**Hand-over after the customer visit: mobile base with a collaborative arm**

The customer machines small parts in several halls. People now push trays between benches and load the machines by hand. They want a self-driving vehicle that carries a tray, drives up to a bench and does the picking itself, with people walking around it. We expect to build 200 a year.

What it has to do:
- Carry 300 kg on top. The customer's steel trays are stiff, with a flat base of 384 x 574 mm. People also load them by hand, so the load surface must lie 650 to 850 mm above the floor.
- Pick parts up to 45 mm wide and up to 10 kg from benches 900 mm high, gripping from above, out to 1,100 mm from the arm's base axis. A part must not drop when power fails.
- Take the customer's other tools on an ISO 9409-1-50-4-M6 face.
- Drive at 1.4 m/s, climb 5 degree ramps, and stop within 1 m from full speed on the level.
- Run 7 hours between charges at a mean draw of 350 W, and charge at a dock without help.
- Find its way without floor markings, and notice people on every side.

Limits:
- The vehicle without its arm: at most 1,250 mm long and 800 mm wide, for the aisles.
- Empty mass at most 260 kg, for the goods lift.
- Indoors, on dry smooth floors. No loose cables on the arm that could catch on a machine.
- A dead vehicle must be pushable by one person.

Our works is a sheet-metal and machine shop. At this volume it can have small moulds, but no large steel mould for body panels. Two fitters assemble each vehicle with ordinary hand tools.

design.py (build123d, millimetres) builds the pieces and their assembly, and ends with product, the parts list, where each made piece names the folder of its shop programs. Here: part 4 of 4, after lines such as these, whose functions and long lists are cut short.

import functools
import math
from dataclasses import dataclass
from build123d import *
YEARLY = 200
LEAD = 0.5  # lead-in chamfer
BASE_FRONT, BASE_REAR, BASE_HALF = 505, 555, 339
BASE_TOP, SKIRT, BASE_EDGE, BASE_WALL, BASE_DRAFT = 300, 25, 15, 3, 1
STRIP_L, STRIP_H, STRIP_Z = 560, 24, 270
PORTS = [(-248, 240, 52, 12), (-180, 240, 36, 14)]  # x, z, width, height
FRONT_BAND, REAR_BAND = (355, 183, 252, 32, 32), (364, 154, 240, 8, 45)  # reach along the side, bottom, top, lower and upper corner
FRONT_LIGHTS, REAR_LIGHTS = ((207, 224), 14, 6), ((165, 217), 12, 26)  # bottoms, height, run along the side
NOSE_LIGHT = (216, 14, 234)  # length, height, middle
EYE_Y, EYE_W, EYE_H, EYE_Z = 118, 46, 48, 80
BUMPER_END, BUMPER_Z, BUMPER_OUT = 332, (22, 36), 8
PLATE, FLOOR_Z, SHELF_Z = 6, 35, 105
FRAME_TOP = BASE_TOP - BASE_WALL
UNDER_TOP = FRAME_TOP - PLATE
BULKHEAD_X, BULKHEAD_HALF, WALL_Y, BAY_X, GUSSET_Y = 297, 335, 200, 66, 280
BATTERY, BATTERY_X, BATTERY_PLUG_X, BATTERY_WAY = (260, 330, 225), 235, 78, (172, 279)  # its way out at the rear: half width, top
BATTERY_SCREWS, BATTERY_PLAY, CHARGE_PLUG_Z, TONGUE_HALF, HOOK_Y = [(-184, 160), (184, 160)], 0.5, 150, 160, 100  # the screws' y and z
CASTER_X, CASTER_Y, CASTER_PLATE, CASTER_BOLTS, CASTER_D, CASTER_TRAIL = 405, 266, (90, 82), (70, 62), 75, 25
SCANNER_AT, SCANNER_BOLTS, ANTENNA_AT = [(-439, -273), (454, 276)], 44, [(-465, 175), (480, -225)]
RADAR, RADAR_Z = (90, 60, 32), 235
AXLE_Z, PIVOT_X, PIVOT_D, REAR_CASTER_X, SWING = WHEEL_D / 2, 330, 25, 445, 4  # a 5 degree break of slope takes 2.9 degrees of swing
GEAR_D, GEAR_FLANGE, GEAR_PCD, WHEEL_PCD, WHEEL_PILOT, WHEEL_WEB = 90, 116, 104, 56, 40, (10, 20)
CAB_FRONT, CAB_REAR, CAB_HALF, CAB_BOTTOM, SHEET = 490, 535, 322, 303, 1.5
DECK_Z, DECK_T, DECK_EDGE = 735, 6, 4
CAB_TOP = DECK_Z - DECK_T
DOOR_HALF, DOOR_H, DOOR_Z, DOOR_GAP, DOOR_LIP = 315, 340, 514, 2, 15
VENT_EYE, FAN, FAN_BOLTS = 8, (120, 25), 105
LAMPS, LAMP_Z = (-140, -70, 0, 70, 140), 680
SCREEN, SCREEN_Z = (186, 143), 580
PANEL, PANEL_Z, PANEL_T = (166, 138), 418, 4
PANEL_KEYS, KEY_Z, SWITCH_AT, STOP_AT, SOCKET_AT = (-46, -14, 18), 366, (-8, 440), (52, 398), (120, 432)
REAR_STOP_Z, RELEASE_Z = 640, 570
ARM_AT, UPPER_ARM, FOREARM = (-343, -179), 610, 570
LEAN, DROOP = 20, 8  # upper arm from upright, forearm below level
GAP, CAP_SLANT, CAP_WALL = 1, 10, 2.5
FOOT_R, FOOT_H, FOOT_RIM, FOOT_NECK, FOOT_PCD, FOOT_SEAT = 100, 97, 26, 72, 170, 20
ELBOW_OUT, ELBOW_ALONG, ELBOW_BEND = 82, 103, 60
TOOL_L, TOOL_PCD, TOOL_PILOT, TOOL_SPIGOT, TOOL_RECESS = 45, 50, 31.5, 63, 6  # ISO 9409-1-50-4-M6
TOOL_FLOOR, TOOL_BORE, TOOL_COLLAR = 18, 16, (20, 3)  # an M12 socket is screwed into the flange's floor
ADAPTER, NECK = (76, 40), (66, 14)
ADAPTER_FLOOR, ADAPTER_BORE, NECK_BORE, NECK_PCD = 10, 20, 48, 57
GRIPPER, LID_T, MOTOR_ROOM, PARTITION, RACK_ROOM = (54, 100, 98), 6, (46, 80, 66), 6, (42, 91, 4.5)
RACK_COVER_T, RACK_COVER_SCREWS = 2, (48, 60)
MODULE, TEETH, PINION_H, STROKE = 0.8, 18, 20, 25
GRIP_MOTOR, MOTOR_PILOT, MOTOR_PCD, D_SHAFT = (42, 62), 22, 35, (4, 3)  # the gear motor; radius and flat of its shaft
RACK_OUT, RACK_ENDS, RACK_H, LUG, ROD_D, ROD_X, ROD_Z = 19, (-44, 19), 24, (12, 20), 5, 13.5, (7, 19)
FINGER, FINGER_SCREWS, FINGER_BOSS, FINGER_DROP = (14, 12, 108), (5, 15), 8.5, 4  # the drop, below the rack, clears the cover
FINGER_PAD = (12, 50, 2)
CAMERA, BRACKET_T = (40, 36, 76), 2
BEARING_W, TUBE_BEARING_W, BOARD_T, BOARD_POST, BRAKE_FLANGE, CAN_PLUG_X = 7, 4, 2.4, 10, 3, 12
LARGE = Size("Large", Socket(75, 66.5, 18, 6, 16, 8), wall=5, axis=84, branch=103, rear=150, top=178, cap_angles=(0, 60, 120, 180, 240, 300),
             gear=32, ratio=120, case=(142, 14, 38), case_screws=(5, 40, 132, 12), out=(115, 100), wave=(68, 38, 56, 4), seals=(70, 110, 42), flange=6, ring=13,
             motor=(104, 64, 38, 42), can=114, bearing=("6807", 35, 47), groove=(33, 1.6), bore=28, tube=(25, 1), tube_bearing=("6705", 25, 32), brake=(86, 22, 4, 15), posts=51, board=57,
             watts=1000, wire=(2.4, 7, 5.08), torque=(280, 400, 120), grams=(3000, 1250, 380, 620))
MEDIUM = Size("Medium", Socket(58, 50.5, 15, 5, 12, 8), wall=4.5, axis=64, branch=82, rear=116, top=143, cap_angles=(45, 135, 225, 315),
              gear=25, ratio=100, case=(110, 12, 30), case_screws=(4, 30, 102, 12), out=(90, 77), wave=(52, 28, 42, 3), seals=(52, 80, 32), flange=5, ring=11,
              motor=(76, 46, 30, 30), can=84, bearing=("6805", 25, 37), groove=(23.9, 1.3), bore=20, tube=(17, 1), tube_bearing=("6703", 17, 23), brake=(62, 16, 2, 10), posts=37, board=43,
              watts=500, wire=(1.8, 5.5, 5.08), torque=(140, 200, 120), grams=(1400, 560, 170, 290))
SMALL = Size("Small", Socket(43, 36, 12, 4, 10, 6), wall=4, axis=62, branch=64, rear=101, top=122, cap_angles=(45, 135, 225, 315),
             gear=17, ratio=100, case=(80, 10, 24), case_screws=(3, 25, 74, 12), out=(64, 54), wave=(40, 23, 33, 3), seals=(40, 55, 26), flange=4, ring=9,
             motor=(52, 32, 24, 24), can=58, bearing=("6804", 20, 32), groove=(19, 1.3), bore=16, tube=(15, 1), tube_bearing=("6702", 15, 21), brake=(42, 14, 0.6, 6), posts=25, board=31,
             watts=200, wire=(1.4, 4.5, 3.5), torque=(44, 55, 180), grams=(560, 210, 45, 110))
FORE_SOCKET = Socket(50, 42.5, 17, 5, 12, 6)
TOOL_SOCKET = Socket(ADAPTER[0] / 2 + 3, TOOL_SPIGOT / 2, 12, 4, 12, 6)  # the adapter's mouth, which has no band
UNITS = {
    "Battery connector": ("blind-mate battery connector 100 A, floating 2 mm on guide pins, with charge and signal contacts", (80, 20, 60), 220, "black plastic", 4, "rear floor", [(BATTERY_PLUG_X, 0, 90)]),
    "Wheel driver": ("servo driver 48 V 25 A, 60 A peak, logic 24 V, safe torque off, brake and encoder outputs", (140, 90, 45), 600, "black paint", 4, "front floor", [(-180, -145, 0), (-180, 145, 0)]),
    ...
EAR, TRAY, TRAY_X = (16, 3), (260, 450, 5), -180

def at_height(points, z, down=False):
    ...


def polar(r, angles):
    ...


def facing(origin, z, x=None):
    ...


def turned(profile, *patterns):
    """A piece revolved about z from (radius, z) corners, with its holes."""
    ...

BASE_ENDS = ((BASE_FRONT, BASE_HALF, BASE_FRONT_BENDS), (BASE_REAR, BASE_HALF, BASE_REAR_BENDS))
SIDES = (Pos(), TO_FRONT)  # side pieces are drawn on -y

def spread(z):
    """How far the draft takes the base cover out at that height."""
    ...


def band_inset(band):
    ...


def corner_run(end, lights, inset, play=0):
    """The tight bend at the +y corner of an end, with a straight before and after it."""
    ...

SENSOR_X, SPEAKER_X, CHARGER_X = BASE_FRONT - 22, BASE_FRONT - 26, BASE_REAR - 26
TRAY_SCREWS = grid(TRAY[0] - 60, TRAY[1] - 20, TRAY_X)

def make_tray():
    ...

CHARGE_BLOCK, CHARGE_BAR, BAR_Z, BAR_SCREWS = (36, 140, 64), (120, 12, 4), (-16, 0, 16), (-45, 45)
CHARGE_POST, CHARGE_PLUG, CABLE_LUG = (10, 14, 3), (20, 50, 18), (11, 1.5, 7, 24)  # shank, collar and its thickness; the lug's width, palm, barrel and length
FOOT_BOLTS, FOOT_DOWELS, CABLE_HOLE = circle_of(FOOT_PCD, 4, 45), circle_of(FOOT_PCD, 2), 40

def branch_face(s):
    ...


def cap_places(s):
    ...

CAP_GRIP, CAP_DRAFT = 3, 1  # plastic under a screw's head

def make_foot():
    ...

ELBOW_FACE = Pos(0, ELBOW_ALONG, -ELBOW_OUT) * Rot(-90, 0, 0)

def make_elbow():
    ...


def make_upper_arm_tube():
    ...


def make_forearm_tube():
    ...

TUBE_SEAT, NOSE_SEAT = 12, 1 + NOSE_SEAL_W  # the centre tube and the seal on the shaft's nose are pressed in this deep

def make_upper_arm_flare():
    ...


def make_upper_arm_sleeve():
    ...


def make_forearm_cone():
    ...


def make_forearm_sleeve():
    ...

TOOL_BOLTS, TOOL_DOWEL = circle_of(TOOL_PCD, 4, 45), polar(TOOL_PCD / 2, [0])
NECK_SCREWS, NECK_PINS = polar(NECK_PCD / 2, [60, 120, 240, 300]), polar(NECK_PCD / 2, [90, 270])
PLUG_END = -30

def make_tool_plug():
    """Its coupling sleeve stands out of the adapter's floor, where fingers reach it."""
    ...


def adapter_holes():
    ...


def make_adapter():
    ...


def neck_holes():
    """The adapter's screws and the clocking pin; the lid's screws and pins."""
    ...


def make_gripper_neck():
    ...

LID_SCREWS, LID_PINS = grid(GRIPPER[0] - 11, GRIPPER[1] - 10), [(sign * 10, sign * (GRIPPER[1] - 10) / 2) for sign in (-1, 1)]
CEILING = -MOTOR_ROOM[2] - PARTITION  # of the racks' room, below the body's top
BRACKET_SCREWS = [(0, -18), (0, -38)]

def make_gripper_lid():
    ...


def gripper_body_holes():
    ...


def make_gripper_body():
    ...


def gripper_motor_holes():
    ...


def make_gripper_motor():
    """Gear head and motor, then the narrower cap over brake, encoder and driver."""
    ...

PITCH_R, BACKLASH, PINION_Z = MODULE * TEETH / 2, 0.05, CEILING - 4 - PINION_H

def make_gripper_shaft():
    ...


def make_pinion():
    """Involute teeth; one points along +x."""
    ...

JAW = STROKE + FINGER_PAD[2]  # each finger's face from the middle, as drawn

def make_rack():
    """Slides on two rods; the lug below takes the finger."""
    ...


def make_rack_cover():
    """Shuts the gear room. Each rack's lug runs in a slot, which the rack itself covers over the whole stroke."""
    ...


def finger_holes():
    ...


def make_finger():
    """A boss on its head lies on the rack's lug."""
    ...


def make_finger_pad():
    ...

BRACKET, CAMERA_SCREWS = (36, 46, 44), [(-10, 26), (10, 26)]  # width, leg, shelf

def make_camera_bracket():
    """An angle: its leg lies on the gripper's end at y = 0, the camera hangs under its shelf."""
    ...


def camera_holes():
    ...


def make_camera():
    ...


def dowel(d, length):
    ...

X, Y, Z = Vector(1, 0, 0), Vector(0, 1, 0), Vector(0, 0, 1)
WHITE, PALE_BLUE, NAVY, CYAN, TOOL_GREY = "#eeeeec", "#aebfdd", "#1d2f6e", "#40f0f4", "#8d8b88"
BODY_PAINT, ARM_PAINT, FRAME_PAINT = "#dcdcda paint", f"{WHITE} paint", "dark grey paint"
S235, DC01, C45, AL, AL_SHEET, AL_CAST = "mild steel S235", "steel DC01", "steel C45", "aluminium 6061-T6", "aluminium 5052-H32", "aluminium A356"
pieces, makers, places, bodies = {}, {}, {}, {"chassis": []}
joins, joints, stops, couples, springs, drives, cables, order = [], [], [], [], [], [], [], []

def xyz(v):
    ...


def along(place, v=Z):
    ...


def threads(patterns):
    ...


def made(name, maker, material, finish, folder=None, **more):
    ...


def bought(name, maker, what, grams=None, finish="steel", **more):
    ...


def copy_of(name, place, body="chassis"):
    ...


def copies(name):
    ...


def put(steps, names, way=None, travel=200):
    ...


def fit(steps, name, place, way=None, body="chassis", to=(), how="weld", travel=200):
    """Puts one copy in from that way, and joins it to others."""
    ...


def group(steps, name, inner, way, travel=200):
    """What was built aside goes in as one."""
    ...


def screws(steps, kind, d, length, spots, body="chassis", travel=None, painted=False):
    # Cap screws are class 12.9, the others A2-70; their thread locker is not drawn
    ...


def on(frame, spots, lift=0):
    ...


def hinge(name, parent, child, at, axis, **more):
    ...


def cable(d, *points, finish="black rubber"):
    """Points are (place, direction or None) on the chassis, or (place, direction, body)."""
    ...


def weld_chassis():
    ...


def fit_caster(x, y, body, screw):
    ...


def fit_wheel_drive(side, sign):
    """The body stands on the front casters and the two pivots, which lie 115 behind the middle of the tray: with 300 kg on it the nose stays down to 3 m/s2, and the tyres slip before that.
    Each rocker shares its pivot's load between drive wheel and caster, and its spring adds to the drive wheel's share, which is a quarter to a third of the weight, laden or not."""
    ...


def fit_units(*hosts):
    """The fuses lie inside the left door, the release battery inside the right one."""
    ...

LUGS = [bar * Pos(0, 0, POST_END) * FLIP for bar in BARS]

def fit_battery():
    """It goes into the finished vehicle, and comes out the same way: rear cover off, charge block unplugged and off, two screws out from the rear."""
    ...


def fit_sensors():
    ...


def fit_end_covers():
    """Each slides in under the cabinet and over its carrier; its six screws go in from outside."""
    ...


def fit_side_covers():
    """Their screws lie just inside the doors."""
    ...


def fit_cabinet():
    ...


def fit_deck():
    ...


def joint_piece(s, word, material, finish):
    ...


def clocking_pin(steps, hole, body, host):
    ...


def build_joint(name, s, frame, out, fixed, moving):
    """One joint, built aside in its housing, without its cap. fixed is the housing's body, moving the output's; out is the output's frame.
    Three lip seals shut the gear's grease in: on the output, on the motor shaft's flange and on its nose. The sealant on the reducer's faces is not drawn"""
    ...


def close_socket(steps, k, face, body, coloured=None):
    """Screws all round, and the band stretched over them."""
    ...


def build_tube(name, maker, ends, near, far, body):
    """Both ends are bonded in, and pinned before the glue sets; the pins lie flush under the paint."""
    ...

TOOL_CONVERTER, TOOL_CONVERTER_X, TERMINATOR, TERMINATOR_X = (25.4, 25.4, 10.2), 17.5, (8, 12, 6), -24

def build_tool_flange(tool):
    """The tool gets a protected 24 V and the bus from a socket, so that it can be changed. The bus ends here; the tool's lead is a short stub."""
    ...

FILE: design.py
def build_gripper(tool):
    """One pinion pushes each rack with 347 N. After the guides' friction a finger presses with about 200 N, and the two rubber pads (friction 0.6) hold 240 N, 2.4 times the rated load."""
    black, top = "#22221f paint", tool * Pos(0, 0, -ADAPTER[1] - NECK[1] - LID_T)
    steps = []
    body = fit(steps, made("Gripper body", make_gripper_body, AL, black), top, body="hand")
    what, floor_at = "flat brushless gear motor 24 V 30 W, planetary 100:1, 5 N m, with spring brake, encoder and CAN driver", top * Pos(0, 0, -MOTOR_ROOM[2])
    motor = [copy_of(bought("Gripper motor", make_gripper_motor, what, 380, threads=threads(gripper_motor_holes())), floor_at, "hand"),
             copy_of(bought("Gripper motor shaft", make_gripper_shaft, what, 15), floor_at, "pinion")]
    put(steps, motor, Z)
    screws(steps, "sunk", 4, 12, on(top, gripper_body_holes()[2].places), "hand")
    pinion = fit(steps, made("Pinion", make_pinion, C45, "steel"), top * Pos(0, 0, PINION_Z), -Z, "pinion", motor[1:], "glue")
    hinge("grip", "hand", "pinion", top * Pos(0, 0, CEILING), Z, range=[0, round(math.degrees(STROKE / PITCH_R), 1)])
    drives.append({"joint": "grip", "by": motor, "rated": 5, "peak": 7.5, "speed": 230, "brake": True})
    for n, turn in enumerate(SIDES, 1):
        jaw, side = f"jaw {n}", top * turn
        rack = fit(steps, made("Rack", make_rack, "brass C360", "brass"), side * Pos(0, 0, CEILING - 1), -Z, jaw)
        for z in ROD_Z:
            rod = bought("Guide rod", lambda: dowel(ROD_D - 0.05, GRIPPER[1]), "hardened and ground guide rod 5 d9 x 100", 15)
            fit(steps, rod, side * facing((ROD_X, -GRIPPER[1] / 2, CEILING - z), Y), along(side, -Y), "hand", [body], "glue")
        joints.append({"name": jaw, "type": "slide", "on": "hand", "moves": jaw, "at": xyz(side * Pos(ROD_X, 0, CEILING - ROD_Z[0])), "axis": xyz(along(side, Y)), "range": [0, STROKE]})
        couples.append({"follows": jaw, "drive": "grip", "ratio": math.radians(PITCH_R), "between": [rack, pinion]})
    fit(steps, made("Rack cover", make_rack_cover, AL_SHEET, black), top * Pos(0, 0, -GRIPPER[2] - RACK_COVER_T), -Z, "hand")
    screws(steps, "button", 3, 8, on(top, gripper_body_holes()[-1].places, RACK_COVER_T), "hand")
    finger_top = CEILING - 1 - RACK_H - FINGER_DROP
    for n, turn in enumerate(SIDES, 1):
        jaw, seat, inner = f"jaw {n}", top * turn * facing((0, -JAW, finger_top), -Y, X), []
        finger = fit(inner, made("Finger", make_finger, AL, "#cfdae8 paint"), seat, body=jaw)
        pad = seat * Pos(0, FINGER_PAD[1] / 2 + 1 - FINGER[2], -FINGER_PAD[2])
        fit(inner, made("Finger pad", make_finger_pad, "rubber NBR", "#cfdae8 rubber"), pad, -along(seat), jaw, [finger], "glue")
        group(steps, f"finger {n}", inner, -Z)
        screws(steps, "cap", 4, 25, on(seat, finger_holes()[0].places, -4.5), jaw)
    for hole in on(top, gripper_body_holes()[1].places):
        clocking_pin(steps, hole, "hand", body)
    mount = top * Pos(0, GRIPPER[1] / 2, 0)
    fit(steps, made("Camera bracket", make_camera_bracket, AL_SHEET, "#34363c paint"), mount, Y, "hand")
    screws(steps, "button", 4, 10, [mount * facing((x, BRACKET_T, z), Y) for x, z in BRACKET_SCREWS], "hand")
    sleeve = bought("Camera grommet", lambda: turned([(1.5, -12), (3.1, -12, -LEAD), (3.1, 0), (4.5, 0), (4.5, 1.5, 0.5), (1.5, 1.5)]), "cable grommet 6 x 3", 1, "black rubber", material="rubber EPDM")
    fit(steps, sleeve, mount * facing((0, BRACKET_T, -8), Y), Y, "hand", [body], "press")
    camera = mount * Pos(0, CAMERA_SCREWS[0][1], 4)
    fit(steps, bought("Camera", make_camera, "smart camera with lens, 24 V 4 W, CAN", 160, "#34363c paint", threads=threads(camera_holes())), camera, Y, "hand")
    screws(steps, "cap", 3, 6, on(mount, at_height(CAMERA_SCREWS, 4 + BRACKET_T)), "hand")

    inner, mouth = [], tool * Pos(0, 0, -ADAPTER[1])
    neck = fit(inner, made("Gripper neck", make_gripper_neck, AL, black), mouth, body="hand")
    for hole in on(mouth, neck_holes()[1].places + neck_holes()[3].places):
        clocking_pin(inner, hole, "hand", neck)
    lid = fit(inner, made("Gripper lid", make_gripper_lid, AL, black), top, -Z, "hand")
    bush = bought("Lid grommet", lambda: turned([(1.5, -2), (10, -2, 1), (10, 0), (8.2, 0), (8.2, LID_T, -LEAD), (1.5, LID_T)]), "slit cable grommet 16 x 3", 2, "black rubber", material="rubber EPDM")
    fit(inner, bush, top, -Z, "hand", [lid], "press")
    screws(inner, "cap", 4, 14, on(top, at_height(NECK_SCREWS, 0, down=True)), "hand")
    group(steps, "gripper lid", inner, Z)
    screws(steps, "cap", 4, 14, on(top, at_height(LID_SCREWS, LID_T)), "hand")

    # The adapter is bolted on first. The finished gripper is held below it, plugged in on its slack lead, pushed home and screwed from the side; it comes off the same way.
    inner = []
    adapter = fit(inner, made("Adapter", make_adapter, AL, f"{TOOL_GREY} paint"), tool, body="hand")
    fit(inner, bought("Tool dowel", lambda: dowel(6, 14), "ISO2338 6x14"), tool * Pos(*TOOL_DOWEL[0], -8), Z, "hand", [adapter], "press")
    group(order, "adapter", inner, -Z)
    screws(order, "cap", 6, 20, on(tool, at_height(TOOL_BOLTS, -ADAPTER_FLOOR, down=True)), "hand", 60)
    plug_thread = [{"male": True, "d": 12, "pitch": 1, "from": [0, 0, TOOL_RECESS], "to": [0, 0, TOOL_RECESS + 8]}]
    fit(order, bought("Tool plug", make_tool_plug, "five-pole M12 plug, 4 A, long knurled sleeve, on the gripper's lead", 18, "black plastic", threads=plug_thread), tool, -Z, "hand")
    group(order, "gripper", steps, -Z)
    screws(order, "sunk", TOOL_SOCKET.screw, TOOL_SOCKET.length, on(tool, adapter_holes()[2].places, -TOOL_SOCKET.sunk), "hand")
    return top, top * Pos(0, 0, finger_top - FINGER[2] + 10)


def build_arm():
    up = Vector(-math.sin(math.radians(LEAN)), 0, math.cos(math.radians(LEAN)))
    fore = Vector(math.cos(math.radians(DROOP)), 0, -math.sin(math.radians(DROOP)))
    barrel = lambda s, centre, back, branch: facing(centre - back * s.axis, back, branch.cross(back))
    foot, wrist = Pos(*ARM_AT, DECK_Z), SMALL.axis + GAP + SMALL.branch
    c1 = foot.position + Z * (FOOT_H + GAP + LARGE.axis)
    c2 = c1 + Y * (LARGE.branch + GAP + LARGE.axis)
    c3 = c2 + up * UPPER_ARM
    c4 = c3 - Y * (MEDIUM.axis + GAP + ELBOW_OUT) + fore * FOREARM
    j1, j2, j3 = barrel(LARGE, c1, Z, Y), barrel(LARGE, c2, Y, up), barrel(MEDIUM, c3, Y, -up)
    j4, j5, j6 = barrel(SMALL, c4, -Y, -fore), barrel(SMALL, c4 + Y * wrist, -X, -Y), barrel(SMALL, c4 + (X + Y) * wrist, Z, -X)
    elbow, tool = facing(j3.position - Y * GAP, Y, fore.cross(Y)), Pos(j6.position - Z * (GAP + TOOL_L))
    axes = [("J1", LARGE, j1, foot, "shoulder", "chassis", [-270, 270]), ("J2", LARGE, j2, j1, "upper arm", "shoulder", [LEAN - 175, LEAN + 175]),
            ("J3", MEDIUM, j3, elbow, "upper arm", "forearm", [-175 - (90 + LEAN + DROOP), 175 - (90 + LEAN + DROOP)]), ("J4", SMALL, j4, j5, "forearm", "wrist 1", [-175, 175]),
            ("J5", SMALL, j5, j6, "wrist 1", "wrist 2", [-270, 270]), ("J6", SMALL, j6, tool, "wrist 2", "hand", [-270, 270])]
    for name, s, frame, partner, fixed, moving, reach in axes:
        hinge(name, *((moving, fixed) if s is LARGE else (fixed, moving)), frame, along(frame), range=reach)
        build_joint(name, s, frame, facing(frame.position, along(frame), along(partner, X)), fixed, moving)
    build_tube("Upper arm tube", make_upper_arm_tube, (("Upper arm flare", make_upper_arm_flare), ("Upper arm sleeve", make_upper_arm_sleeve)),
               j2 * branch_face(LARGE), j3 * branch_face(MEDIUM), "upper arm")
    build_tube("Forearm tube", make_forearm_tube, (("Forearm cone", make_forearm_cone), ("Forearm sleeve", make_forearm_sleeve)),
               elbow * ELBOW_FACE, j4 * branch_face(SMALL), "forearm")
    build_tool_flange(tool)

    fit(order, made("Foot", make_foot, AL, ARM_PAINT), foot, Z)
    screws(order, "cap", 8, 40, on(foot, at_height(FOOT_BOLTS, FOOT_SEAT)), travel=120)
    for part, way, k, face, body, coloured in (
            ("J1", Z, LARGE.socket, foot * Pos(0, 0, FOOT_H), "chassis", None), ("J2", Y, LARGE.socket, j1 * branch_face(LARGE), "shoulder", None),
            ("upper arm tube", up, LARGE.socket, j2 * branch_face(LARGE), "upper arm", "Upper arm ring"), ("J3", up, MEDIUM.socket, j3 * branch_face(MEDIUM), "upper arm", None),
            ("Elbow", -Y, MEDIUM.socket, elbow, "forearm", None), ("forearm tube", fore, FORE_SOCKET, elbow * ELBOW_FACE, "forearm", "Forearm ring"),
            ("J4", fore, SMALL.socket, j4 * branch_face(SMALL), "forearm", None), ("J5", Y, SMALL.socket, j5 * branch_face(SMALL), "wrist 1", None),
            ("J6", X, SMALL.socket, j6 * branch_face(SMALL), "wrist 2", None), ("tool flange", -Z, SMALL.socket, tool * Pos(0, 0, TOOL_L), "hand", "Tool band")):
        if part == "Elbow":
            fit(order, made(part, make_elbow, AL_CAST, ARM_PAINT), elbow, way, body)
        else:
            put(order, ["@" + part], way)
        close_socket(order, k, face, body, coloured)
    for _, s, frame, _, fixed, _, _ in axes:  # each lead is threaded as its link goes on; the caps close when all are plugged in
        fit(order, joint_piece(s, "cap", "PC-ABS", f"{WHITE} plastic"), frame, along(frame), fixed, travel=60)
        screws(order, "cap", 3, 10, on(frame, cap_places(s), CAP_GRIP), fixed, travel=60)
    top, tool_point = build_gripper(tool)
    lay_arm_cables(axes, elbow, tool, top)
    return tool_point


def terminal(name, n, side, shift=0):
    """One of the two sockets on top of a bought box."""
    x, _, z = UNITS[name][1]
    return (places[name][n] * Pos(side * x / 4, shift, z + 8)).position


HEAVY_CORE, LIGHT_CORE, BUS_PAIR = 3.2, 2.2, 2  # FEP cores of 4 and 1.5 mm2, and the twisted CAN pair


def lay_arm_cables(axes, elbow, tool, top):
    """Plus, minus and the CAN pair run from board to board as loose, fine-stranded cores with no jacket, so that they wind round each other in the centre tubes.
    Their plugs pass the tubes. A point is (place, direction, body, the direction in which the three lie side by side)."""
    def ways(s, frame, fixed, moving):
        """From the sockets on the board into the tube and into the branch: the cores' first points, the pair's, and the way that they share."""
        spot = lambda y, z, way, x=0, body=fixed: (frame * Pos(x, y, z), along(frame, way), body, along(frame, X))
        side, turn = (s.can / 2 + s.r - s.wall) / 2 + 1.5, s.branch - s.socket.depth - 2
        (at_tube, at_branch), level, bend = s.plugs, s.board_z + BOARD_T + 3.5, 7 if s is SMALL else 10

        def pair(y, to):
            high = s.board_z + 14
            return [spot(y, s.board_z + 7, Z, CAN_PLUG_X), spot((y + to) / 2, high, Vector(-CAN_PLUG_X, to - y, 0), CAN_PLUG_X / 2)]

        return (([spot(at_tube, level, Y), spot(-bend, level, Y)], pair(at_tube - 6, 0), [spot(0, level - bend, -Z), spot(0, TUBE_SEAT, -Z, body=moving)]),
                ([spot(at_branch, level, Y), spot(side - bend, level, Y)], pair(at_branch - 3, side), [spot(side, level - bend, -Z), spot(side, s.axis + turn - side, -Z), spot(turn, s.axis, Y)]))

    def harness(d, start, end, between=()):
        back = lambda points: [(p, -Vector(way), body, across) for p, way, body, across in points[::-1]]
        for shift, size, finish in ((1, d, "red rubber"), (-1, d, "black rubber"), (0, BUS_PAIR, "blue rubber")):
            points, last = [], None
            for p, way, body, across in [*start[not shift], *start[2], *between, *back(end[2]), *back(end[not shift])]:
                last = -across if last is not None and across.dot(last) < -0.01 else across
                points.append((Vector(xyz(p)) + last * shift * (d + BUS_PAIR) / 2, way, body))
            cable(size, *points, finish=finish)

    tubes, branches = zip(*[ways(s, frame, fixed, moving) for _, s, frame, _, fixed, moving, _ in axes])
    feed = terminal("Arm controller", 0, -1)
    riser = [(feed, Z), (feed + Vector(-80, -15, 70), -X), ((ARM_AT[0] + 90, ARM_AT[1], 615), -X), ((*ARM_AT, CAB_TOP - 20), Z)]
    harness(HEAVY_CORE, ([], [], [(p, way, "chassis", Y) for p, way in riser]), tubes[0])
    harness(HEAVY_CORE, branches[0], tubes[1])
    harness(HEAVY_CORE, branches[1], branches[2])
    bend = [(elbow * Pos(0, 0, ELBOW_BEND - ELBOW_OUT - 10), -Z), (elbow * Pos(0, ELBOW_BEND, -ELBOW_OUT), Y)]
    harness(LIGHT_CORE, tubes[2], branches[3], [(p, along(elbow, way), "forearm", along(elbow, X)) for p, way in bend])
    harness(LIGHT_CORE, tubes[3], branches[4])
    harness(LIGHT_CORE, tubes[4], branches[5])
    pins, socket = TOOL_CONVERTER_X - TOOL_CONVERTER[0] / 2, TOOL_FLOOR - 1
    in_flange = lambda x, y, z, way: (tool * Pos(x, y, z), way, "hand")
    harness(LIGHT_CORE, tubes[5], ([(*in_flange(pins, 0, TOOL_FLOOR + 6, Z - X), Y)], [(*in_flange(-2, 0, socket, Z), Y)], []))
    for sign, finish in ((1, "red rubber"), (-1, "black rubber")):
        cable(1.4, in_flange(pins, 8 * sign, TOOL_FLOOR + 6, -X), in_flange(-2, 4 * sign, socket, -Z), finish=finish)
    cable(BUS_PAIR, in_flange(-5, 0, socket, Z), in_flange(-11, 0, socket + 6, -X), in_flange(TERMINATOR_X + TERMINATOR[0] / 2, 0, TOOL_FLOOR + 4, -X), finish="blue rubber")
    spot, cap = lambda x, y, z, way: (top * Pos(x, y, z), way, "hand"), GRIP_MOTOR[1] - MOTOR_ROOM[2]
    bend, lid = 9, -ADAPTER[1] - NECK[1]  # 170 of the gripper's lead lie in one turn inside its neck
    coil, high, low = bend * (1 + math.sqrt(2)), PLUG_END - bend, lid + bend
    turn = [in_flange(*polar(coil, [45 + 90 * i])[0], high + (low - high) * (i + 1) / 5, Vector(*polar(1, [135 + 90 * i])[0])) for i in range(4)]
    cable(3, in_flange(0, 0, PLUG_END, -Z), in_flange(bend, 0, high, X), *turn, in_flange(bend, 0, low, -X), in_flange(0, 0, lid, -Z), spot(0, 0, cap, -Z))
    cable(3, spot(0, GRIP_MOTOR[0] / 2 - 3, -8, Y), spot(0, GRIPPER[1] / 2 + CAMERA_SCREWS[0][1] - CAMERA[1] / 2, -8, Y))

def lay_base_cables():
    def feed(d, a, end, way, *via, body="chassis", finish="grey rubber"):
        """From a socket on a box to a terminal. A point on the way is a place, or a place and a direction."""
        cable(d, (a, Z), *[p if len(p) == 2 else (p, None) for p in via], (end, way, body), finish=finish)

    def link(d, a, b, *via, finish="black rubber", rise=None):
        """From one socket up, over and down into another."""
        arch = (Vector((a.X + b.X) / 2, (a.Y + b.Y) / 2, max(a.Z, b.Z) + (rise or 6 * d)), (b.X - a.X, b.Y - a.Y, 0))
        feed(d, a, b, -Z, *(via or [arch]), finish=finish)

    def riser(d, low, high, x, y, over=45, **more):
        """From a box on the floor, through the top plate's middle opening, to one in the cabinet."""
        top, toward = max(high.Z + over, 420), (high.X - x, high.Y - y, 0)
        link(d, low, high, ((low.X + x) / 2, (low.Y + y) / 2, 205), ((x, y, FRAME_TOP), Z), ((x, y, top - over), Z), (((x + high.X) / 2, (y + high.Y) / 2, top), toward), **more)

    def twin(apart, *points):
        """Plus and minus, side by side."""
        for sign, finish in ((1, red), (-1, "black rubber")):
            cable(2, *[(Vector(p[0]) + apart * sign * 1.2, *p[1:]) for p in points], finish=finish)

    t, red, yellow, blue = terminal, "red rubber", "yellow rubber", "blue rubber"
    wall = lambda y, z, deep: (-CAB_FRONT + deep, y, z)
    front_way, rear_way, side_way = [lambda y, x=x: ((x, y, FRAME_TOP), -Z) for x in (-385, 395, -195)]  # down through the top plate
    minus, main = functools.partial(t, "Battery connector", 0, 1), Vector(wall(*SWITCH_AT, 35 - PANEL_T))

    # 48 V
    riser(8, t("Battery connector", 0, -1), t("Fuse holder", 0, 1), -20, -160, 70, finish=red)
    feed(8, t("Fuse holder", 0, -1), main - Y * 4, -X, (-140, -225, 440), (-330, -60, 470), finish=red)
    feed(8, t("Contactor", 0, -1), main + Y * 4, -X, (-300, -20, 190), ((-360, 0, FRAME_TOP), Z), (-380, 0, 410), finish=red)
    link(8, t("Contactor", 0, 1), t("Contactor", 1, -1), finish=red)
    for side in (-1, 1):
        link(3, t("Contactor", 1, side, 6), t("Precharge relay", 0, side), finish=red, rise=60)
    riser(8, t("Contactor", 1, 1), t("Fuse block", 0, -1, 4), -5, -165, 70, finish=red)
    riser(4, t("Contactor", 0, -1, 6), t("Fuse block", 0, -1, -6), 5, -172, finish=red)
    riser(4, t("Converter", 0, -1), t("Fuse block", 0, 1, 8), -35, -170, finish=red)
    link(4, minus(-6), t("Converter", 0, -1, 6), (0, 25, 190))
    link(6, t("Fuse block", 0, 1), t("Arm controller", 0, 1, -5), (85, -250, 500), (140, -120, 620), (180, 50, 610), finish=red)
    riser(8, minus(), t("Arm controller", 0, 1, 5), 10, 85, 70)
    link(4, t("Fuse block", 0, -1), t("Brake chopper", 0, -1), (0, -215, 440), (-10, 0, 480), (-25, 215, 440), finish=red)
    riser(4, minus(6), t("Brake chopper", 0, 1), 5, 160)
    for n, (sign, side) in enumerate(((-1, "left"), (1, "right"))):
        riser(6, t("Wheel driver", n, -1), t("Fuse block", 0, 1, 5 * sign), -38, 6 * sign - 154, 60, finish=red)
        link(6, minus(3 * sign), t("Wheel driver", n, 1, 6), (20, sign * 40 + 20, 200), (-90, sign * 135, 195))
        feed(8, t("Wheel driver", n, 1, -5), (0, sign * 60, AXLE_Z + GEAR_D / 2 - 2), -Z, ((-75, sign * 100, 195), X), body=f"{side} rocker", finish="orange rubber")
    from_socket = [(wall(*SOCKET_AT, 35), X), front_way(110), ((-300, 105, 230), X), ((0, 0, 215), None)]
    for d, apart, contact, finish in ((6, -5, t("Battery connector", 0, -1, 5), red), (3, 0, minus(8), blue), (6, 5, minus(5), "black rubber")):  # plus, pilot, minus
        cable(d, *[(Vector(p) + Y * apart, way) for p, way in from_socket], (contact, -Z), finish=finish)
    for dz, lug in zip(BAR_Z, LUGS):
        barrel = (lug * Pos(CABLE_LUG[3], 0, CABLE_LUG[2] / 2)).position
        cable(6, ((BATTERY_X + BATTERY[0] / 2 + CHARGE_PLUG[0], -dz, CHARGE_PLUG_Z), X), ((435, 30 - dz, 115 + dz / 2), None), (barrel + Vector(-25, 25), X), (barrel, -Y), finish=red if dz > 0 else "black rubber")

    # 24 V
    supply, inside = functools.partial(t, "Converter", 0, 1), BASE_HALF - BASE_WALL - 3
    riser(4, supply(-8), t("Network switch", 0, 1, 7), -30, 20, finish=red)
    riser(4, supply(), t("Safety controller", 0, -1, 6), -20, 45, 70, finish=red)
    riser(4, supply(3), t("Arm controller", 0, 1), 0, 100, finish=red)
    twin(Y, (supply(8), Z), ((-200, 30, 200), None), ((-300, 20, 236), None), ((band_inset(FRONT_BAND) + BASE_WALL + 3 - BASE_FRONT, 0, NOSE_LIGHT[2]), -X))
    for n, (sign, side) in enumerate(((-1, "left"), (1, "right"))):
        riser(4, supply(5 * sign), t("Computer", n, 1), -35, sign * 90, finish=red)
        link(3, supply(2 * sign), t("Wheel driver", n, 1), finish=red, rise=50)
        twin(Y, (t("Computer", n, 1, 6), Z), ((-20, sign * 235, 470), None), ((240, sign * 250, 480), None), ((FAN[0] / 2, sign * (CAB_HALF - 20), DOOR_Z), -X, f"{side} door"))
        twin(X, (supply(8), Z), ((-140, sign * 120, 200), None), ((-170, sign * 210, 225), None), ((-200, sign * inside, STRIP_Z), sign * Y))
        for x, end, band_sizes, lights in ((-1, BASE_ENDS[0], FRONT_BAND, FRONT_LIGHTS), (1, BASE_ENDS[1], REAR_BAND, REAR_LIGHTS)):
            u, v = corner_run(end, lights, band_inset(band_sizes) + BASE_WALL + 3)[-1][0]
            for z in (low + lights[1] / 2 for low in lights[0]):
                twin(Z, ((x * 150, sign * inside, STRIP_Z), -sign * Y), ((x * 210, sign * 262, 245), None), ((x * 300, sign * 245, 225), x * X), ((x * (u - 25), sign * 262, z), None), ((x * u, sign * v, z), sign * Y))

    # stop circuit
    safety, outputs, over = t("Safety controller", 0, -1), functools.partial(t, "Safety controller", 0, 1), [(-150, 0, 570), (150, 0, 640)]
    link(4, outputs(), t("Arm controller", 0, -1, -6), (-100, -30, 560), (90, -80, 610), finish=yellow)
    riser(3, t("Precharge relay", 0, 1, -6), outputs(-8), -10, -30, 60, finish=yellow)
    for n, sign in enumerate((-1, 1)):
        riser(4, t("Contactor", n, -1, -6), outputs(5 * sign), -20, sign * 12, 60, finish=yellow)
        riser(4, t("Wheel driver", n, -1, -6), outputs(2 * sign), -10, sign * 60, 60, finish=yellow)
        feed(4, safety, (-RADAR[0] / 2, sign * (WALL_Y + PLATE + RADAR[2] / 2), RADAR_Z), X, (-235, sign * 150, 460), side_way(sign * 262), (-130, sign * 235, 240), finish=yellow)
    feed(4, safety, wall(*STOP_AT, 45 - PANEL_T), -X, (-330, 30, 450), finish=yellow)
    feed(4, safety, (CAB_REAR - 45, 0, REAR_STOP_Z), X, *over, finish=yellow)
    (fx, fy), (rx, ry), rim = *SCANNER_AT, spread(SKIRT) - BASE_WALL
    feed(5, safety, (fx, fy + 40, 255), -Y, (-320, -50, 440), front_way(-90), (fx + 10, -160, 255), finish=yellow)
    feed(5, safety, (rx, ry - 40, 255), Y, *over, (385, 60, 560), rear_way(176), (rx - 15, 205, 260), finish=yellow)
    lip = BUMPER_Z[0] + 1.5  # each bumper's lead passes under the carrier
    feed(3, safety, (-BASE_FRONT - rim, 45, lip), -X, (-315, 50, 440), front_way(60), ((-400, 45, SHELF_Z), -Z), ((-470, 45, lip), -X), finish=yellow)
    feed(3, safety, (374, -BASE_HALF - rim, lip), -Y, *over, (385, -70, 560), ((360, -180, FRAME_TOP), -Z), (352, -245, 245), ((356, -285, 190), -Z), ((374, -295, 120), -Z), ((374, -325, lip), -Y), finish=yellow)

    # wheel brakes
    relay, release, reserve = functools.partial(t, "Brake relay", 0), Vector(CAB_REAR - 35, 0, RELEASE_Z), functools.partial(t, "Release battery", 0)
    riser(4, relay(-1), outputs(8), -30, -110, 75, finish=yellow)
    for n, (sign, side) in enumerate(((-1, "left"), (1, "right"))):
        link(3, t("Wheel driver", n, 1, -8), relay(-1, 6 * sign), finish="orange rubber", rise=45)
        feed(3, relay(1, 6 * sign), (0, sign * 30, AXLE_Z + GEAR_D / 2 - 2), -Z, ((-50, sign * 15 - 40, 205), X), body=f"{side} rocker", finish="orange rubber")
    link(3, supply(-4), reserve(-1), (-50, 95, 205), ((15, 170, FRAME_TOP), Z), (15, 195, 385), ((75, 245, 420), X), finish=red)
    feed(3, reserve(1), release + Y * 5, X, (300, 245, 500), (420, 100, 570), finish=red)
    feed(3, relay(1), release - Y * 5, X, (-50, -120, 205), ((15, -120, FRAME_TOP), Z), ((15, -120, 540), Z), ((150, -110, 600), X), (400, -30, 590), finish=red)
    feed(4, safety, release, X, *over, (420, 0, 600), finish=yellow)

    # data
    computer, radio = t("Computer", 0, -1, 6), t("Network switch", 0, 1, -7)
    link(5, t("Network switch", 0, 1), t("Arm controller", 0, -1, 6), (-40, -50, 520), (80, -90, 590), finish=blue)
    for n, sign in enumerate((-1, 1)):
        riser(4, t("Wheel driver", n, -1, 6), t("Computer", 0, 1, 5 * sign), -25, sign * 15 - 70, finish="grey rubber")
        link(5, t("Computer", n, -1), t("Network switch", 0, -1, 5 * sign), finish=blue, rise=70)
    ports = functools.partial(t, "Network switch", 0, -1)
    link(5, t("Safety controller", 0, 1, -5), ports(), finish=blue, rise=45)
    feed(5, ports(-8), (fx, fy + 40, 270), -Y, (-200, -55, 480), (-330, -70, 440), front_way(-110), (fx + 10, -170, 268), finish=blue)
    feed(5, ports(8), (rx, ry - 40, 272), Y, (-80, 20, 560), (150, 20, 630), (385, 80, 560), ((420, 180, FRAME_TOP), -Z), (rx - 10, 208, 274), finish=blue)
    (fx, fy), (rx, ry) = ANTENNA_AT
    feed(3, radio, (fx, fy - 16, UNDER_TOP - 6), Y, (-200, 70, 470), (-350, 90, 430), front_way(90), (fx + 15, 120, 272), finish="black rubber")
    feed(3, radio, (rx - 16, ry, UNDER_TOP - 6), X, (-60, -10, 570), over[1], (385, -50, 560), rear_way(-178), (rx - 55, ry + 12, 276), finish="black rubber")
    feed(5, computer, wall(0, SCREEN_Z, 30), -X, (-330, -40, 560))
    for y, z, deep in [(y, LAMP_Z, 35) for y in LAMPS] + [(y, KEY_Z, 35 - PANEL_T) for y in PANEL_KEYS]:
        feed(2.5, safety if z == KEY_Z else computer, wall(y, z, deep), -X, (-340, y / 2 - 30, max(z - 60, 420)))
    for y, x in ((-EYE_Y, SENSOR_X - 18), (0, SPEAKER_X - 20), (EYE_Y, SENSOR_X - 18)):
        feed(4, computer, (-x, y * 0.9, EYE_Z), -X, (-310, -100 + y / 4, 420), front_way(y * 0.6 - 30), ((-400, y * 0.85, 115), -Z))
    for x, z, _, _ in PORTS:
        feed(4, t("Computer", 0, 1, -8), (x, -BASE_HALF + 9, z), -Y, (-165, -205, 420), side_way(-262))


def lay_out():
    weld_chassis()
    for y in (-CASTER_Y, CASTER_Y):
        fit_caster(-CASTER_X, y, "chassis", 20)
    fit_wheel_drive("left", -1)
    fit_wheel_drive("right", 1)
    fit_units("front floor", "rear floor")
    fit_sensors()
    fit_side_covers()
    fit(order, made("Tray", make_tray, AL_SHEET, "aluminium"), Pos(0, 0, FRAME_TOP), Z)
    screws(order, "button", 5, 10, at_height(TRAY_SCREWS, FRAME_TOP + TRAY[2]))
    fit_units("tray", "top")
    fit_cabinet()
    fit_deck()
    fit_battery()
    fit_end_covers()
    tool_point = build_arm()
    lay_base_cables()
    return tool_point


if __name__ == "__main__":
    tool_point = lay_out()
    assembly = Compound(children=[
        *copies("Side wall"),  # Side wall
        *copies("Front floor"),  # Front floor
        *copies("Rear floor"),  # Rear floor
        *copies("Battery hook"),  # Battery hook
        *copies("Battery guide"),  # Battery guide
        *copies("Bulkhead"),  # Bulkhead
        *copies("Rear bulkhead"),  # Rear bulkhead
        *copies("Front shelf"),  # Front shelf
        *copies("Weld nut M8"),  # Weld nut M8
        *copies("Hatch tab"),  # Hatch tab
        *copies("Cover tab"),  # Cover tab
        *copies("Jack pad"),  # Jack pad
        *copies("Carrier strut"),  # Carrier strut
        *copies("Front carrier"),  # Front carrier
        *copies("Rear carrier"),  # Rear carrier
        *copies("Rocker stop"),  # Rocker stop
        *copies("Spring bracket"),  # Spring bracket
        *copies("Spring seat"),  # Spring seat
        *copies("Rear gusset"),  # Rear gusset
        *copies("Gusset"),  # Gusset
        *copies("Hanger"),  # Hanger
        *copies("Top plate"),  # Top plate
        *copies("Weld nut M10"),  # Weld nut M10
        *copies("Caster plate"),  # Caster plate
        *copies("Caster fork"),  # Caster fork
        *copies("Caster wheel"),  # Caster wheel
        *copies("Cap screw M8x20"),  # Cap screw M8x20
        *copies("Rocker"),  # Rocker
        *copies("Pivot hub"),  # Pivot hub
        *copies("Caster pad"),  # Caster pad
        *copies("Pivot bush"),  # Pivot bush
        *copies("Rocker spring"),  # Rocker spring
        *copies("Pivot pin"),  # Pivot pin
        *copies("Pin keeper"),  # Pin keeper
        *copies("Cap screw M6x10"),  # Cap screw M6x10
        *copies("Cap screw M8x16"),  # Cap screw M8x16
        *copies("Wheel motor"),  # Wheel motor
        *copies("Wheel motor output"),  # Wheel motor output
        *copies("Cap screw M5x16"),  # Cap screw M5x16
        *copies("Wheel hub"),  # Wheel hub
        *copies("Tyre"),  # Tyre
        *copies("Tyre band"),  # Tyre band
        *copies("Cap screw M6x20"),  # Cap screw M6x20
        *copies("Battery connector"),  # Battery connector
        *copies("Cap screw M4x8"),  # Cap screw M4x8
        *copies("Wheel driver"),  # Wheel driver
        *copies("Contactor"),  # Contactor
        *copies("Precharge relay"),  # Precharge relay
        *copies("Brake relay"),  # Brake relay
        *copies("Converter"),  # Converter
        *copies("Scanner"),  # Scanner
        *copies("Antenna"),  # Antenna
        *copies("Sunk screw M5x12"),  # Sunk screw M5x12
        *copies("Side radar"),  # Side radar
        *copies("Obstacle sensor"),  # Obstacle sensor
        *copies("Speaker"),  # Speaker
        *copies("Cap screw M5x12"),  # Cap screw M5x12
        *copies("Left cover"),  # Left cover
        *copies("Side lens"),  # Side lens
        *copies("Side light"),  # Side light
        *copies("USB port"),  # USB port
        *copies("Network port"),  # Network port
        *copies("Hatch"),  # Hatch
        *copies("Sunk screw M4x8"),  # Sunk screw M4x8
        *copies("Right cover"),  # Right cover
        *copies("Button screw M5x8"),  # Button screw M5x8
        *copies("Tray"),  # Tray
        *copies("Button screw M5x10"),  # Button screw M5x10
        *copies("Fuse holder"),  # Fuse holder
        *copies("Fuse block"),  # Fuse block
        *copies("Release battery"),  # Release battery
        *copies("Brake chopper"),  # Brake chopper
        *copies("Arm controller"),  # Arm controller
        *copies("Computer"),  # Computer
        *copies("Safety controller"),  # Safety controller
        *copies("Network switch"),  # Network switch
        *copies("Side rail"),  # Side rail
        *copies("Cross rail"),  # Cross rail
        *copies("Arm plate"),  # Arm plate
        *copies("Deck tab"),  # Deck tab
        *copies("Post"),  # Post
        *copies("Post foot"),  # Post foot
        *copies("Door stop"),  # Door stop
        *copies("Hinge leaf"),  # Hinge leaf
        *copies("Hinge wing"),  # Hinge wing
        *copies("Front shell"),  # Front shell
        *copies("Rear shell"),  # Rear shell
        *copies("Door"),  # Door
        *copies("Fan standoff"),  # Fan standoff
        *copies("Fan"),  # Fan
        *copies("Cap screw M4x30"),  # Cap screw M4x30
        *copies("Lock barrel"),  # Lock barrel
        *copies("Lock spindle"),  # Lock spindle
        *copies("Panel nut"),  # Panel nut
        *copies("Lock cam"),  # Lock cam
        *copies("Cam washer"),  # Cam washer
        *copies("Screen"),  # Screen
        *copies("Panel"),  # Panel
        *copies("Button screw M3x5"),  # Button screw M3x5
        *copies("Green button"),  # Green button
        *copies("Main switch"),  # Main switch
        *copies("Stop button"),  # Stop button
        *copies("Release switch"),  # Release switch
        *copies("Charge socket"),  # Charge socket
        *copies("Cap screw M10x20"),  # Cap screw M10x20
        *copies("Deck"),  # Deck
        *copies("Sunk screw M4x12"),  # Sunk screw M4x12
        *copies("Deck grommet"),  # Deck grommet
        *copies("Tray block"),  # Tray block
        *copies("Cap screw M4x16"),  # Cap screw M4x16
        *copies("Foot dowel"),  # Foot dowel
        *copies("Battery"),  # Battery
        *copies("Charge block"),  # Charge block
        *copies("Charge post"),  # Charge post
        *copies("Charge bar"),  # Charge bar
        *copies("Sunk screw M3x12"),  # Sunk screw M3x12
        *copies("Cable lug"),  # Cable lug
        *copies("Cap screw M5x10"),  # Cap screw M5x10
        *copies("Cap screw M5x70"),  # Cap screw M5x70
        *copies("Front cover"),  # Front cover
        *copies("Front band"),  # Front band
        *copies("Front lens"),  # Front lens
        *copies("Front corner light"),  # Front corner light
        *copies("Nose lens"),  # Nose lens
        *copies("Nose light"),  # Nose light
        *copies("Front bumper"),  # Front bumper
        *copies("Rear cover"),  # Rear cover
        *copies("Rear band"),  # Rear band
        *copies("Rear lower band"),  # Rear lower band
        *copies("Rear lens"),  # Rear lens
        *copies("Rear corner light"),  # Rear corner light
        *copies("Rear bumper"),  # Rear bumper
        *copies("Large housing"),  # Large housing
        *copies("Large motor can"),  # Large motor can
        *copies("Large stator"),  # Large stator
        *copies("Large input seal"),  # Large input seal
        *copies("Large lead sleeve"),  # Large lead sleeve
        *copies("Large flexspline"),  # Large flexspline
        *copies("Large circular spline"),  # Large circular spline
        *copies("Large wave generator"),  # Large wave generator
        *copies("Large motor shaft"),  # Large motor shaft
        *copies("Cap screw M4x12"),  # Cap screw M4x12
        *copies("Large rotor"),  # Large rotor
        *copies("Large bearing outer ring"),  # Large bearing outer ring
        *copies("Large bearing inner ring"),  # Large bearing inner ring
        *copies("Cap screw M5x40"),  # Cap screw M5x40
        *copies("Large retaining ring"),  # Large retaining ring
        *copies("Large seal"),  # Large seal
        *copies("Large brake"),  # Large brake
        *copies("Large brake disc"),  # Large brake disc
        *copies("Standoff M3x24"),  # Standoff M3x24
        *copies("Large motor ring"),  # Large motor ring
        *copies("Large output flange"),  # Large output flange
        *copies("Large centre tube"),  # Large centre tube
        *copies("Large nose seal"),  # Large nose seal
        *copies("Clocking pin"),  # Clocking pin
        *copies("Cap screw M5x20"),  # Cap screw M5x20
        *copies("Large encoder head"),  # Large encoder head
        *copies("Large tube bearing outer ring"),  # Large tube bearing outer ring
        *copies("Large tube bearing inner ring"),  # Large tube bearing inner ring
        *copies("Standoff M3x10"),  # Standoff M3x10
        *copies("Large output ring"),  # Large output ring
        *copies("Large drive board"),  # Large drive board
        *copies("Cap screw M3x6"),  # Cap screw M3x6
        *copies("Medium housing"),  # Medium housing
        *copies("Medium motor can"),  # Medium motor can
        *copies("Medium stator"),  # Medium stator
        *copies("Medium input seal"),  # Medium input seal
        *copies("Medium lead sleeve"),  # Medium lead sleeve
        *copies("Medium flexspline"),  # Medium flexspline
        *copies("Medium circular spline"),  # Medium circular spline
        *copies("Medium wave generator"),  # Medium wave generator
        *copies("Medium motor shaft"),  # Medium motor shaft
        *copies("Cap screw M3x10"),  # Cap screw M3x10
        *copies("Medium rotor"),  # Medium rotor
        *copies("Medium bearing outer ring"),  # Medium bearing outer ring
        *copies("Medium bearing inner ring"),  # Medium bearing inner ring
        *copies("Medium retaining ring"),  # Medium retaining ring
        *copies("Medium seal"),  # Medium seal
        *copies("Medium brake"),  # Medium brake
        *copies("Medium brake disc"),  # Medium brake disc
        *copies("Standoff M3x18"),  # Standoff M3x18
        *copies("Medium motor ring"),  # Medium motor ring
        *copies("Medium output flange"),  # Medium output flange
        *copies("Medium centre tube"),  # Medium centre tube
        *copies("Medium nose seal"),  # Medium nose seal
        *copies("Medium encoder head"),  # Medium encoder head
        *copies("Medium tube bearing outer ring"),  # Medium tube bearing outer ring
        *copies("Medium tube bearing inner ring"),  # Medium tube bearing inner ring
        *copies("Medium output ring"),  # Medium output ring
        *copies("Medium drive board"),  # Medium drive board
        *copies("Small housing"),  # Small housing
        *copies("Small motor can"),  # Small motor can
        *copies("Small stator"),  # Small stator
        *copies("Small input seal"),  # Small input seal
        *copies("Small lead sleeve"),  # Small lead sleeve
        *copies("Small flexspline"),  # Small flexspline
        *copies("Small circular spline"),  # Small circular spline
        *copies("Small wave generator"),  # Small wave generator
        *copies("Small motor shaft"),  # Small motor shaft
        *copies("Small rotor"),  # Small rotor
        *copies("Small bearing outer ring"),  # Small bearing outer ring
        *copies("Small bearing inner ring"),  # Small bearing inner ring
        *copies("Cap screw M3x25"),  # Cap screw M3x25
        *copies("Small retaining ring"),  # Small retaining ring
        *copies("Small seal"),  # Small seal
        *copies("Small brake"),  # Small brake
        *copies("Small brake disc"),  # Small brake disc
        *copies("Standoff M3x16"),  # Standoff M3x16
        *copies("Small motor ring"),  # Small motor ring
        *copies("Small output flange"),  # Small output flange
        *copies("Small centre tube"),  # Small centre tube
        *copies("Small nose seal"),  # Small nose seal
        *copies("Cap screw M3x12"),  # Cap screw M3x12
        *copies("Small encoder head"),  # Small encoder head
        *copies("Small tube bearing outer ring"),  # Small tube bearing outer ring
        *copies("Small tube bearing inner ring"),  # Small tube bearing inner ring
        *copies("Small output ring"),  # Small output ring
        *copies("Small drive board"),  # Small drive board
        *copies("Upper arm flare"),  # Upper arm flare
        *copies("Upper arm tube"),  # Upper arm tube
        *copies("Upper arm sleeve"),  # Upper arm sleeve
        *copies("Link pin"),  # Link pin
        *copies("Forearm cone"),  # Forearm cone
        *copies("Forearm tube"),  # Forearm tube
        *copies("Forearm sleeve"),  # Forearm sleeve
        *copies("Tool flange"),  # Tool flange
        *copies("Tool socket"),  # Tool socket
        *copies("Tool converter"),  # Tool converter
        *copies("Bus terminator"),  # Bus terminator
        *copies("Foot"),  # Foot
        *copies("Cap screw M8x40"),  # Cap screw M8x40
        *copies("Sunk screw M6x16"),  # Sunk screw M6x16
        *copies("Large band"),  # Large band
        *copies("Upper arm ring"),  # Upper arm ring
        *copies("Medium band"),  # Medium band
        *copies("Elbow"),  # Elbow
        *copies("Forearm ring"),  # Forearm ring
        *copies("Sunk screw M4x10"),  # Sunk screw M4x10
        *copies("Small band"),  # Small band
        *copies("Tool band"),  # Tool band
        *copies("Large cap"),  # Large cap
        *copies("Medium cap"),  # Medium cap
        *copies("Small cap"),  # Small cap
        *copies("Gripper body"),  # Gripper body
        *copies("Gripper motor"),  # Gripper motor
        *copies("Gripper motor shaft"),  # Gripper motor shaft
        *copies("Pinion"),  # Pinion
        *copies("Rack"),  # Rack
        *copies("Guide rod"),  # Guide rod
        *copies("Rack cover"),  # Rack cover
        *copies("Button screw M3x8"),  # Button screw M3x8
        *copies("Finger"),  # Finger
        *copies("Finger pad"),  # Finger pad
        *copies("Cap screw M4x25"),  # Cap screw M4x25
        *copies("Camera bracket"),  # Camera bracket
        *copies("Button screw M4x10"),  # Button screw M4x10
        *copies("Camera grommet"),  # Camera grommet
        *copies("Camera"),  # Camera
        *copies("Gripper neck"),  # Gripper neck
        *copies("Gripper lid"),  # Gripper lid
        *copies("Lid grommet"),  # Lid grommet
        *copies("Cap screw M4x14"),  # Cap screw M4x14
        *copies("Adapter"),  # Adapter
        *copies("Tool dowel"),  # Tool dowel
        *copies("Tool plug"),  # Tool plug
    ])

    product = {
        "name": "Mobile manipulator with six-axis collaborative arm",
        "yearly": YEARLY,
        "pieces": pieces,
        "bodies": bodies,
        "joins": joins,
        "joints": joints,
        "stops": stops,
        "couples": couples,
        "springs": springs,
        "drives": drives,
        "tools": [{"on": "Finger-1", "at": xyz(tool_point), "payload_kg": 10}],
        "rolls": {"along": [-1, 0, 0], "wheels": [["left wheel", "Tyre-1"], ["right wheel", "Tyre-2"], *[[f"caster wheel {n}", f"Caster wheel-{n}"] for n in range(1, 5)]]},
        # 48 V, 80 A: battery, connector, main fuse, main switch, both contactors in series (the precharge relay bridges the second), then the brake chopper and a 30 A fuse
        #   each for the two wheel drivers (25 A, 60 A peak) and the arm controller. Each wheel driver reaches its motor and encoder by one hybrid cable.
        #   Charging bars (plus, pilot, minus; each by a post, a lug and a plug on the battery) and socket (the same three, by the battery's connector) go to the battery's
        #   management board (30 A), which keeps them dead until a charger answers.
        # 48 V, arm, 10 A mean and 30 A at most: two cores and the CAN pair run from the controller to the six drive boards in turn. 4 mm2 with XT60 plugs up to the elbow;
        #   behind the 15 A fuse on its board, 1.5 mm2 with XT30 plugs. Each board feeds its motor (21, 10 or 4 A), its brake (chopped to 24 V) and its encoder head (3.3 V).
        #   The last feeds the converter in the tool flange: 24 V, 1.6 A and the bus at the M12 socket, for the gripper's motor and the camera.
        #   CAN FD: each board has a crystal; 120 ohm end the bus in the arm controller and in the tool flange.
        # 24 V, 15 A: the converter, fed ahead of the contactors by a 10 A fuse, for computers, switch, safety controller, lights, and the logic of arm controller and wheel
        #   drivers; screen, sensors, speaker and fans hang on the computers, scanners and radars on the safety controller, the two antennas on the switch's radio.
        #   Nothing is over 60 V, so there is no earth wire.
        # Wheel brakes, 24 V 0.5 A each: from the driver's brake output through two force-guided contacts of the brake relay, which the safety controller holds shut, to the motor.
        #   While it is held, the release switch on the rear wall breaks the stop circuit and feeds both brakes, behind those contacts, from the release battery (45 minutes, kept full from 24 V).
        #   So the vehicle can be pushed after any stop, with a dead driver or a flat main battery.
        # Ethernet: both scanners, the safety controller, both computers and the arm controller meet at the switch. The navigation computer gets the scans, and the state of fields and keys.
        # Protective stop: scanners and side radars go to the safety controller, which watches the wheels' speed. The drives brake under control and stay powered;
        #   if the wheels don't slow in time, it takes their drivers' torque off (STO) and drops the brake relay.
        # Emergency stop: both stop buttons and both bumpers, on two channels, drop the contactors, which frees the arm's brakes to close, and the brake relay, which closes the wheels'.
        # The green keys reset, start, and release. While the last is held after a stop, the arm controller feeds the arm 24 V at 4 A; at that voltage the boards drive
        #   no motor, but ease the brake that is chosen on the screen, and the gripper opens.
        # Cable ties, and the service loops and plugs at covers and doors, are not drawn
        "cables": cables,
        "order": order,
        "carries": [{"on": ["Deck-1"], "newtons": 2950}],  # 300 kg
        "spec": {"grams": 217000, "volts": 48, "watts": 350, "run_hours": 7, "mates": [["Tool flange-1", "PCD 50"]]},
        "show": [
            {"move": {"roll": 500}, "seconds": 1.2},
            {"move": {"J1": -90, "J2": 45, "J3": -30, "J4": 15, "J6": 90}, "seconds": 1.4},
            {"move": {"grip": 150}, "seconds": 0.7},
            {"move": {"J1": -45, "J2": 15, "J3": -25, "J4": 10, "J5": 45, "J6": 0}, "seconds": 1.1},
            {"move": {"J1": 0, "J2": 15, "J3": 5, "J4": 20, "J5": 0, "J6": -90}, "seconds": 1.1},
            {"move": {"grip": 0}, "seconds": 0.7},
            {"move": {"J2": 0, "J3": 0, "J4": 0, "J6": 0, "roll": 0}, "seconds": 1.2},
        ],
    }
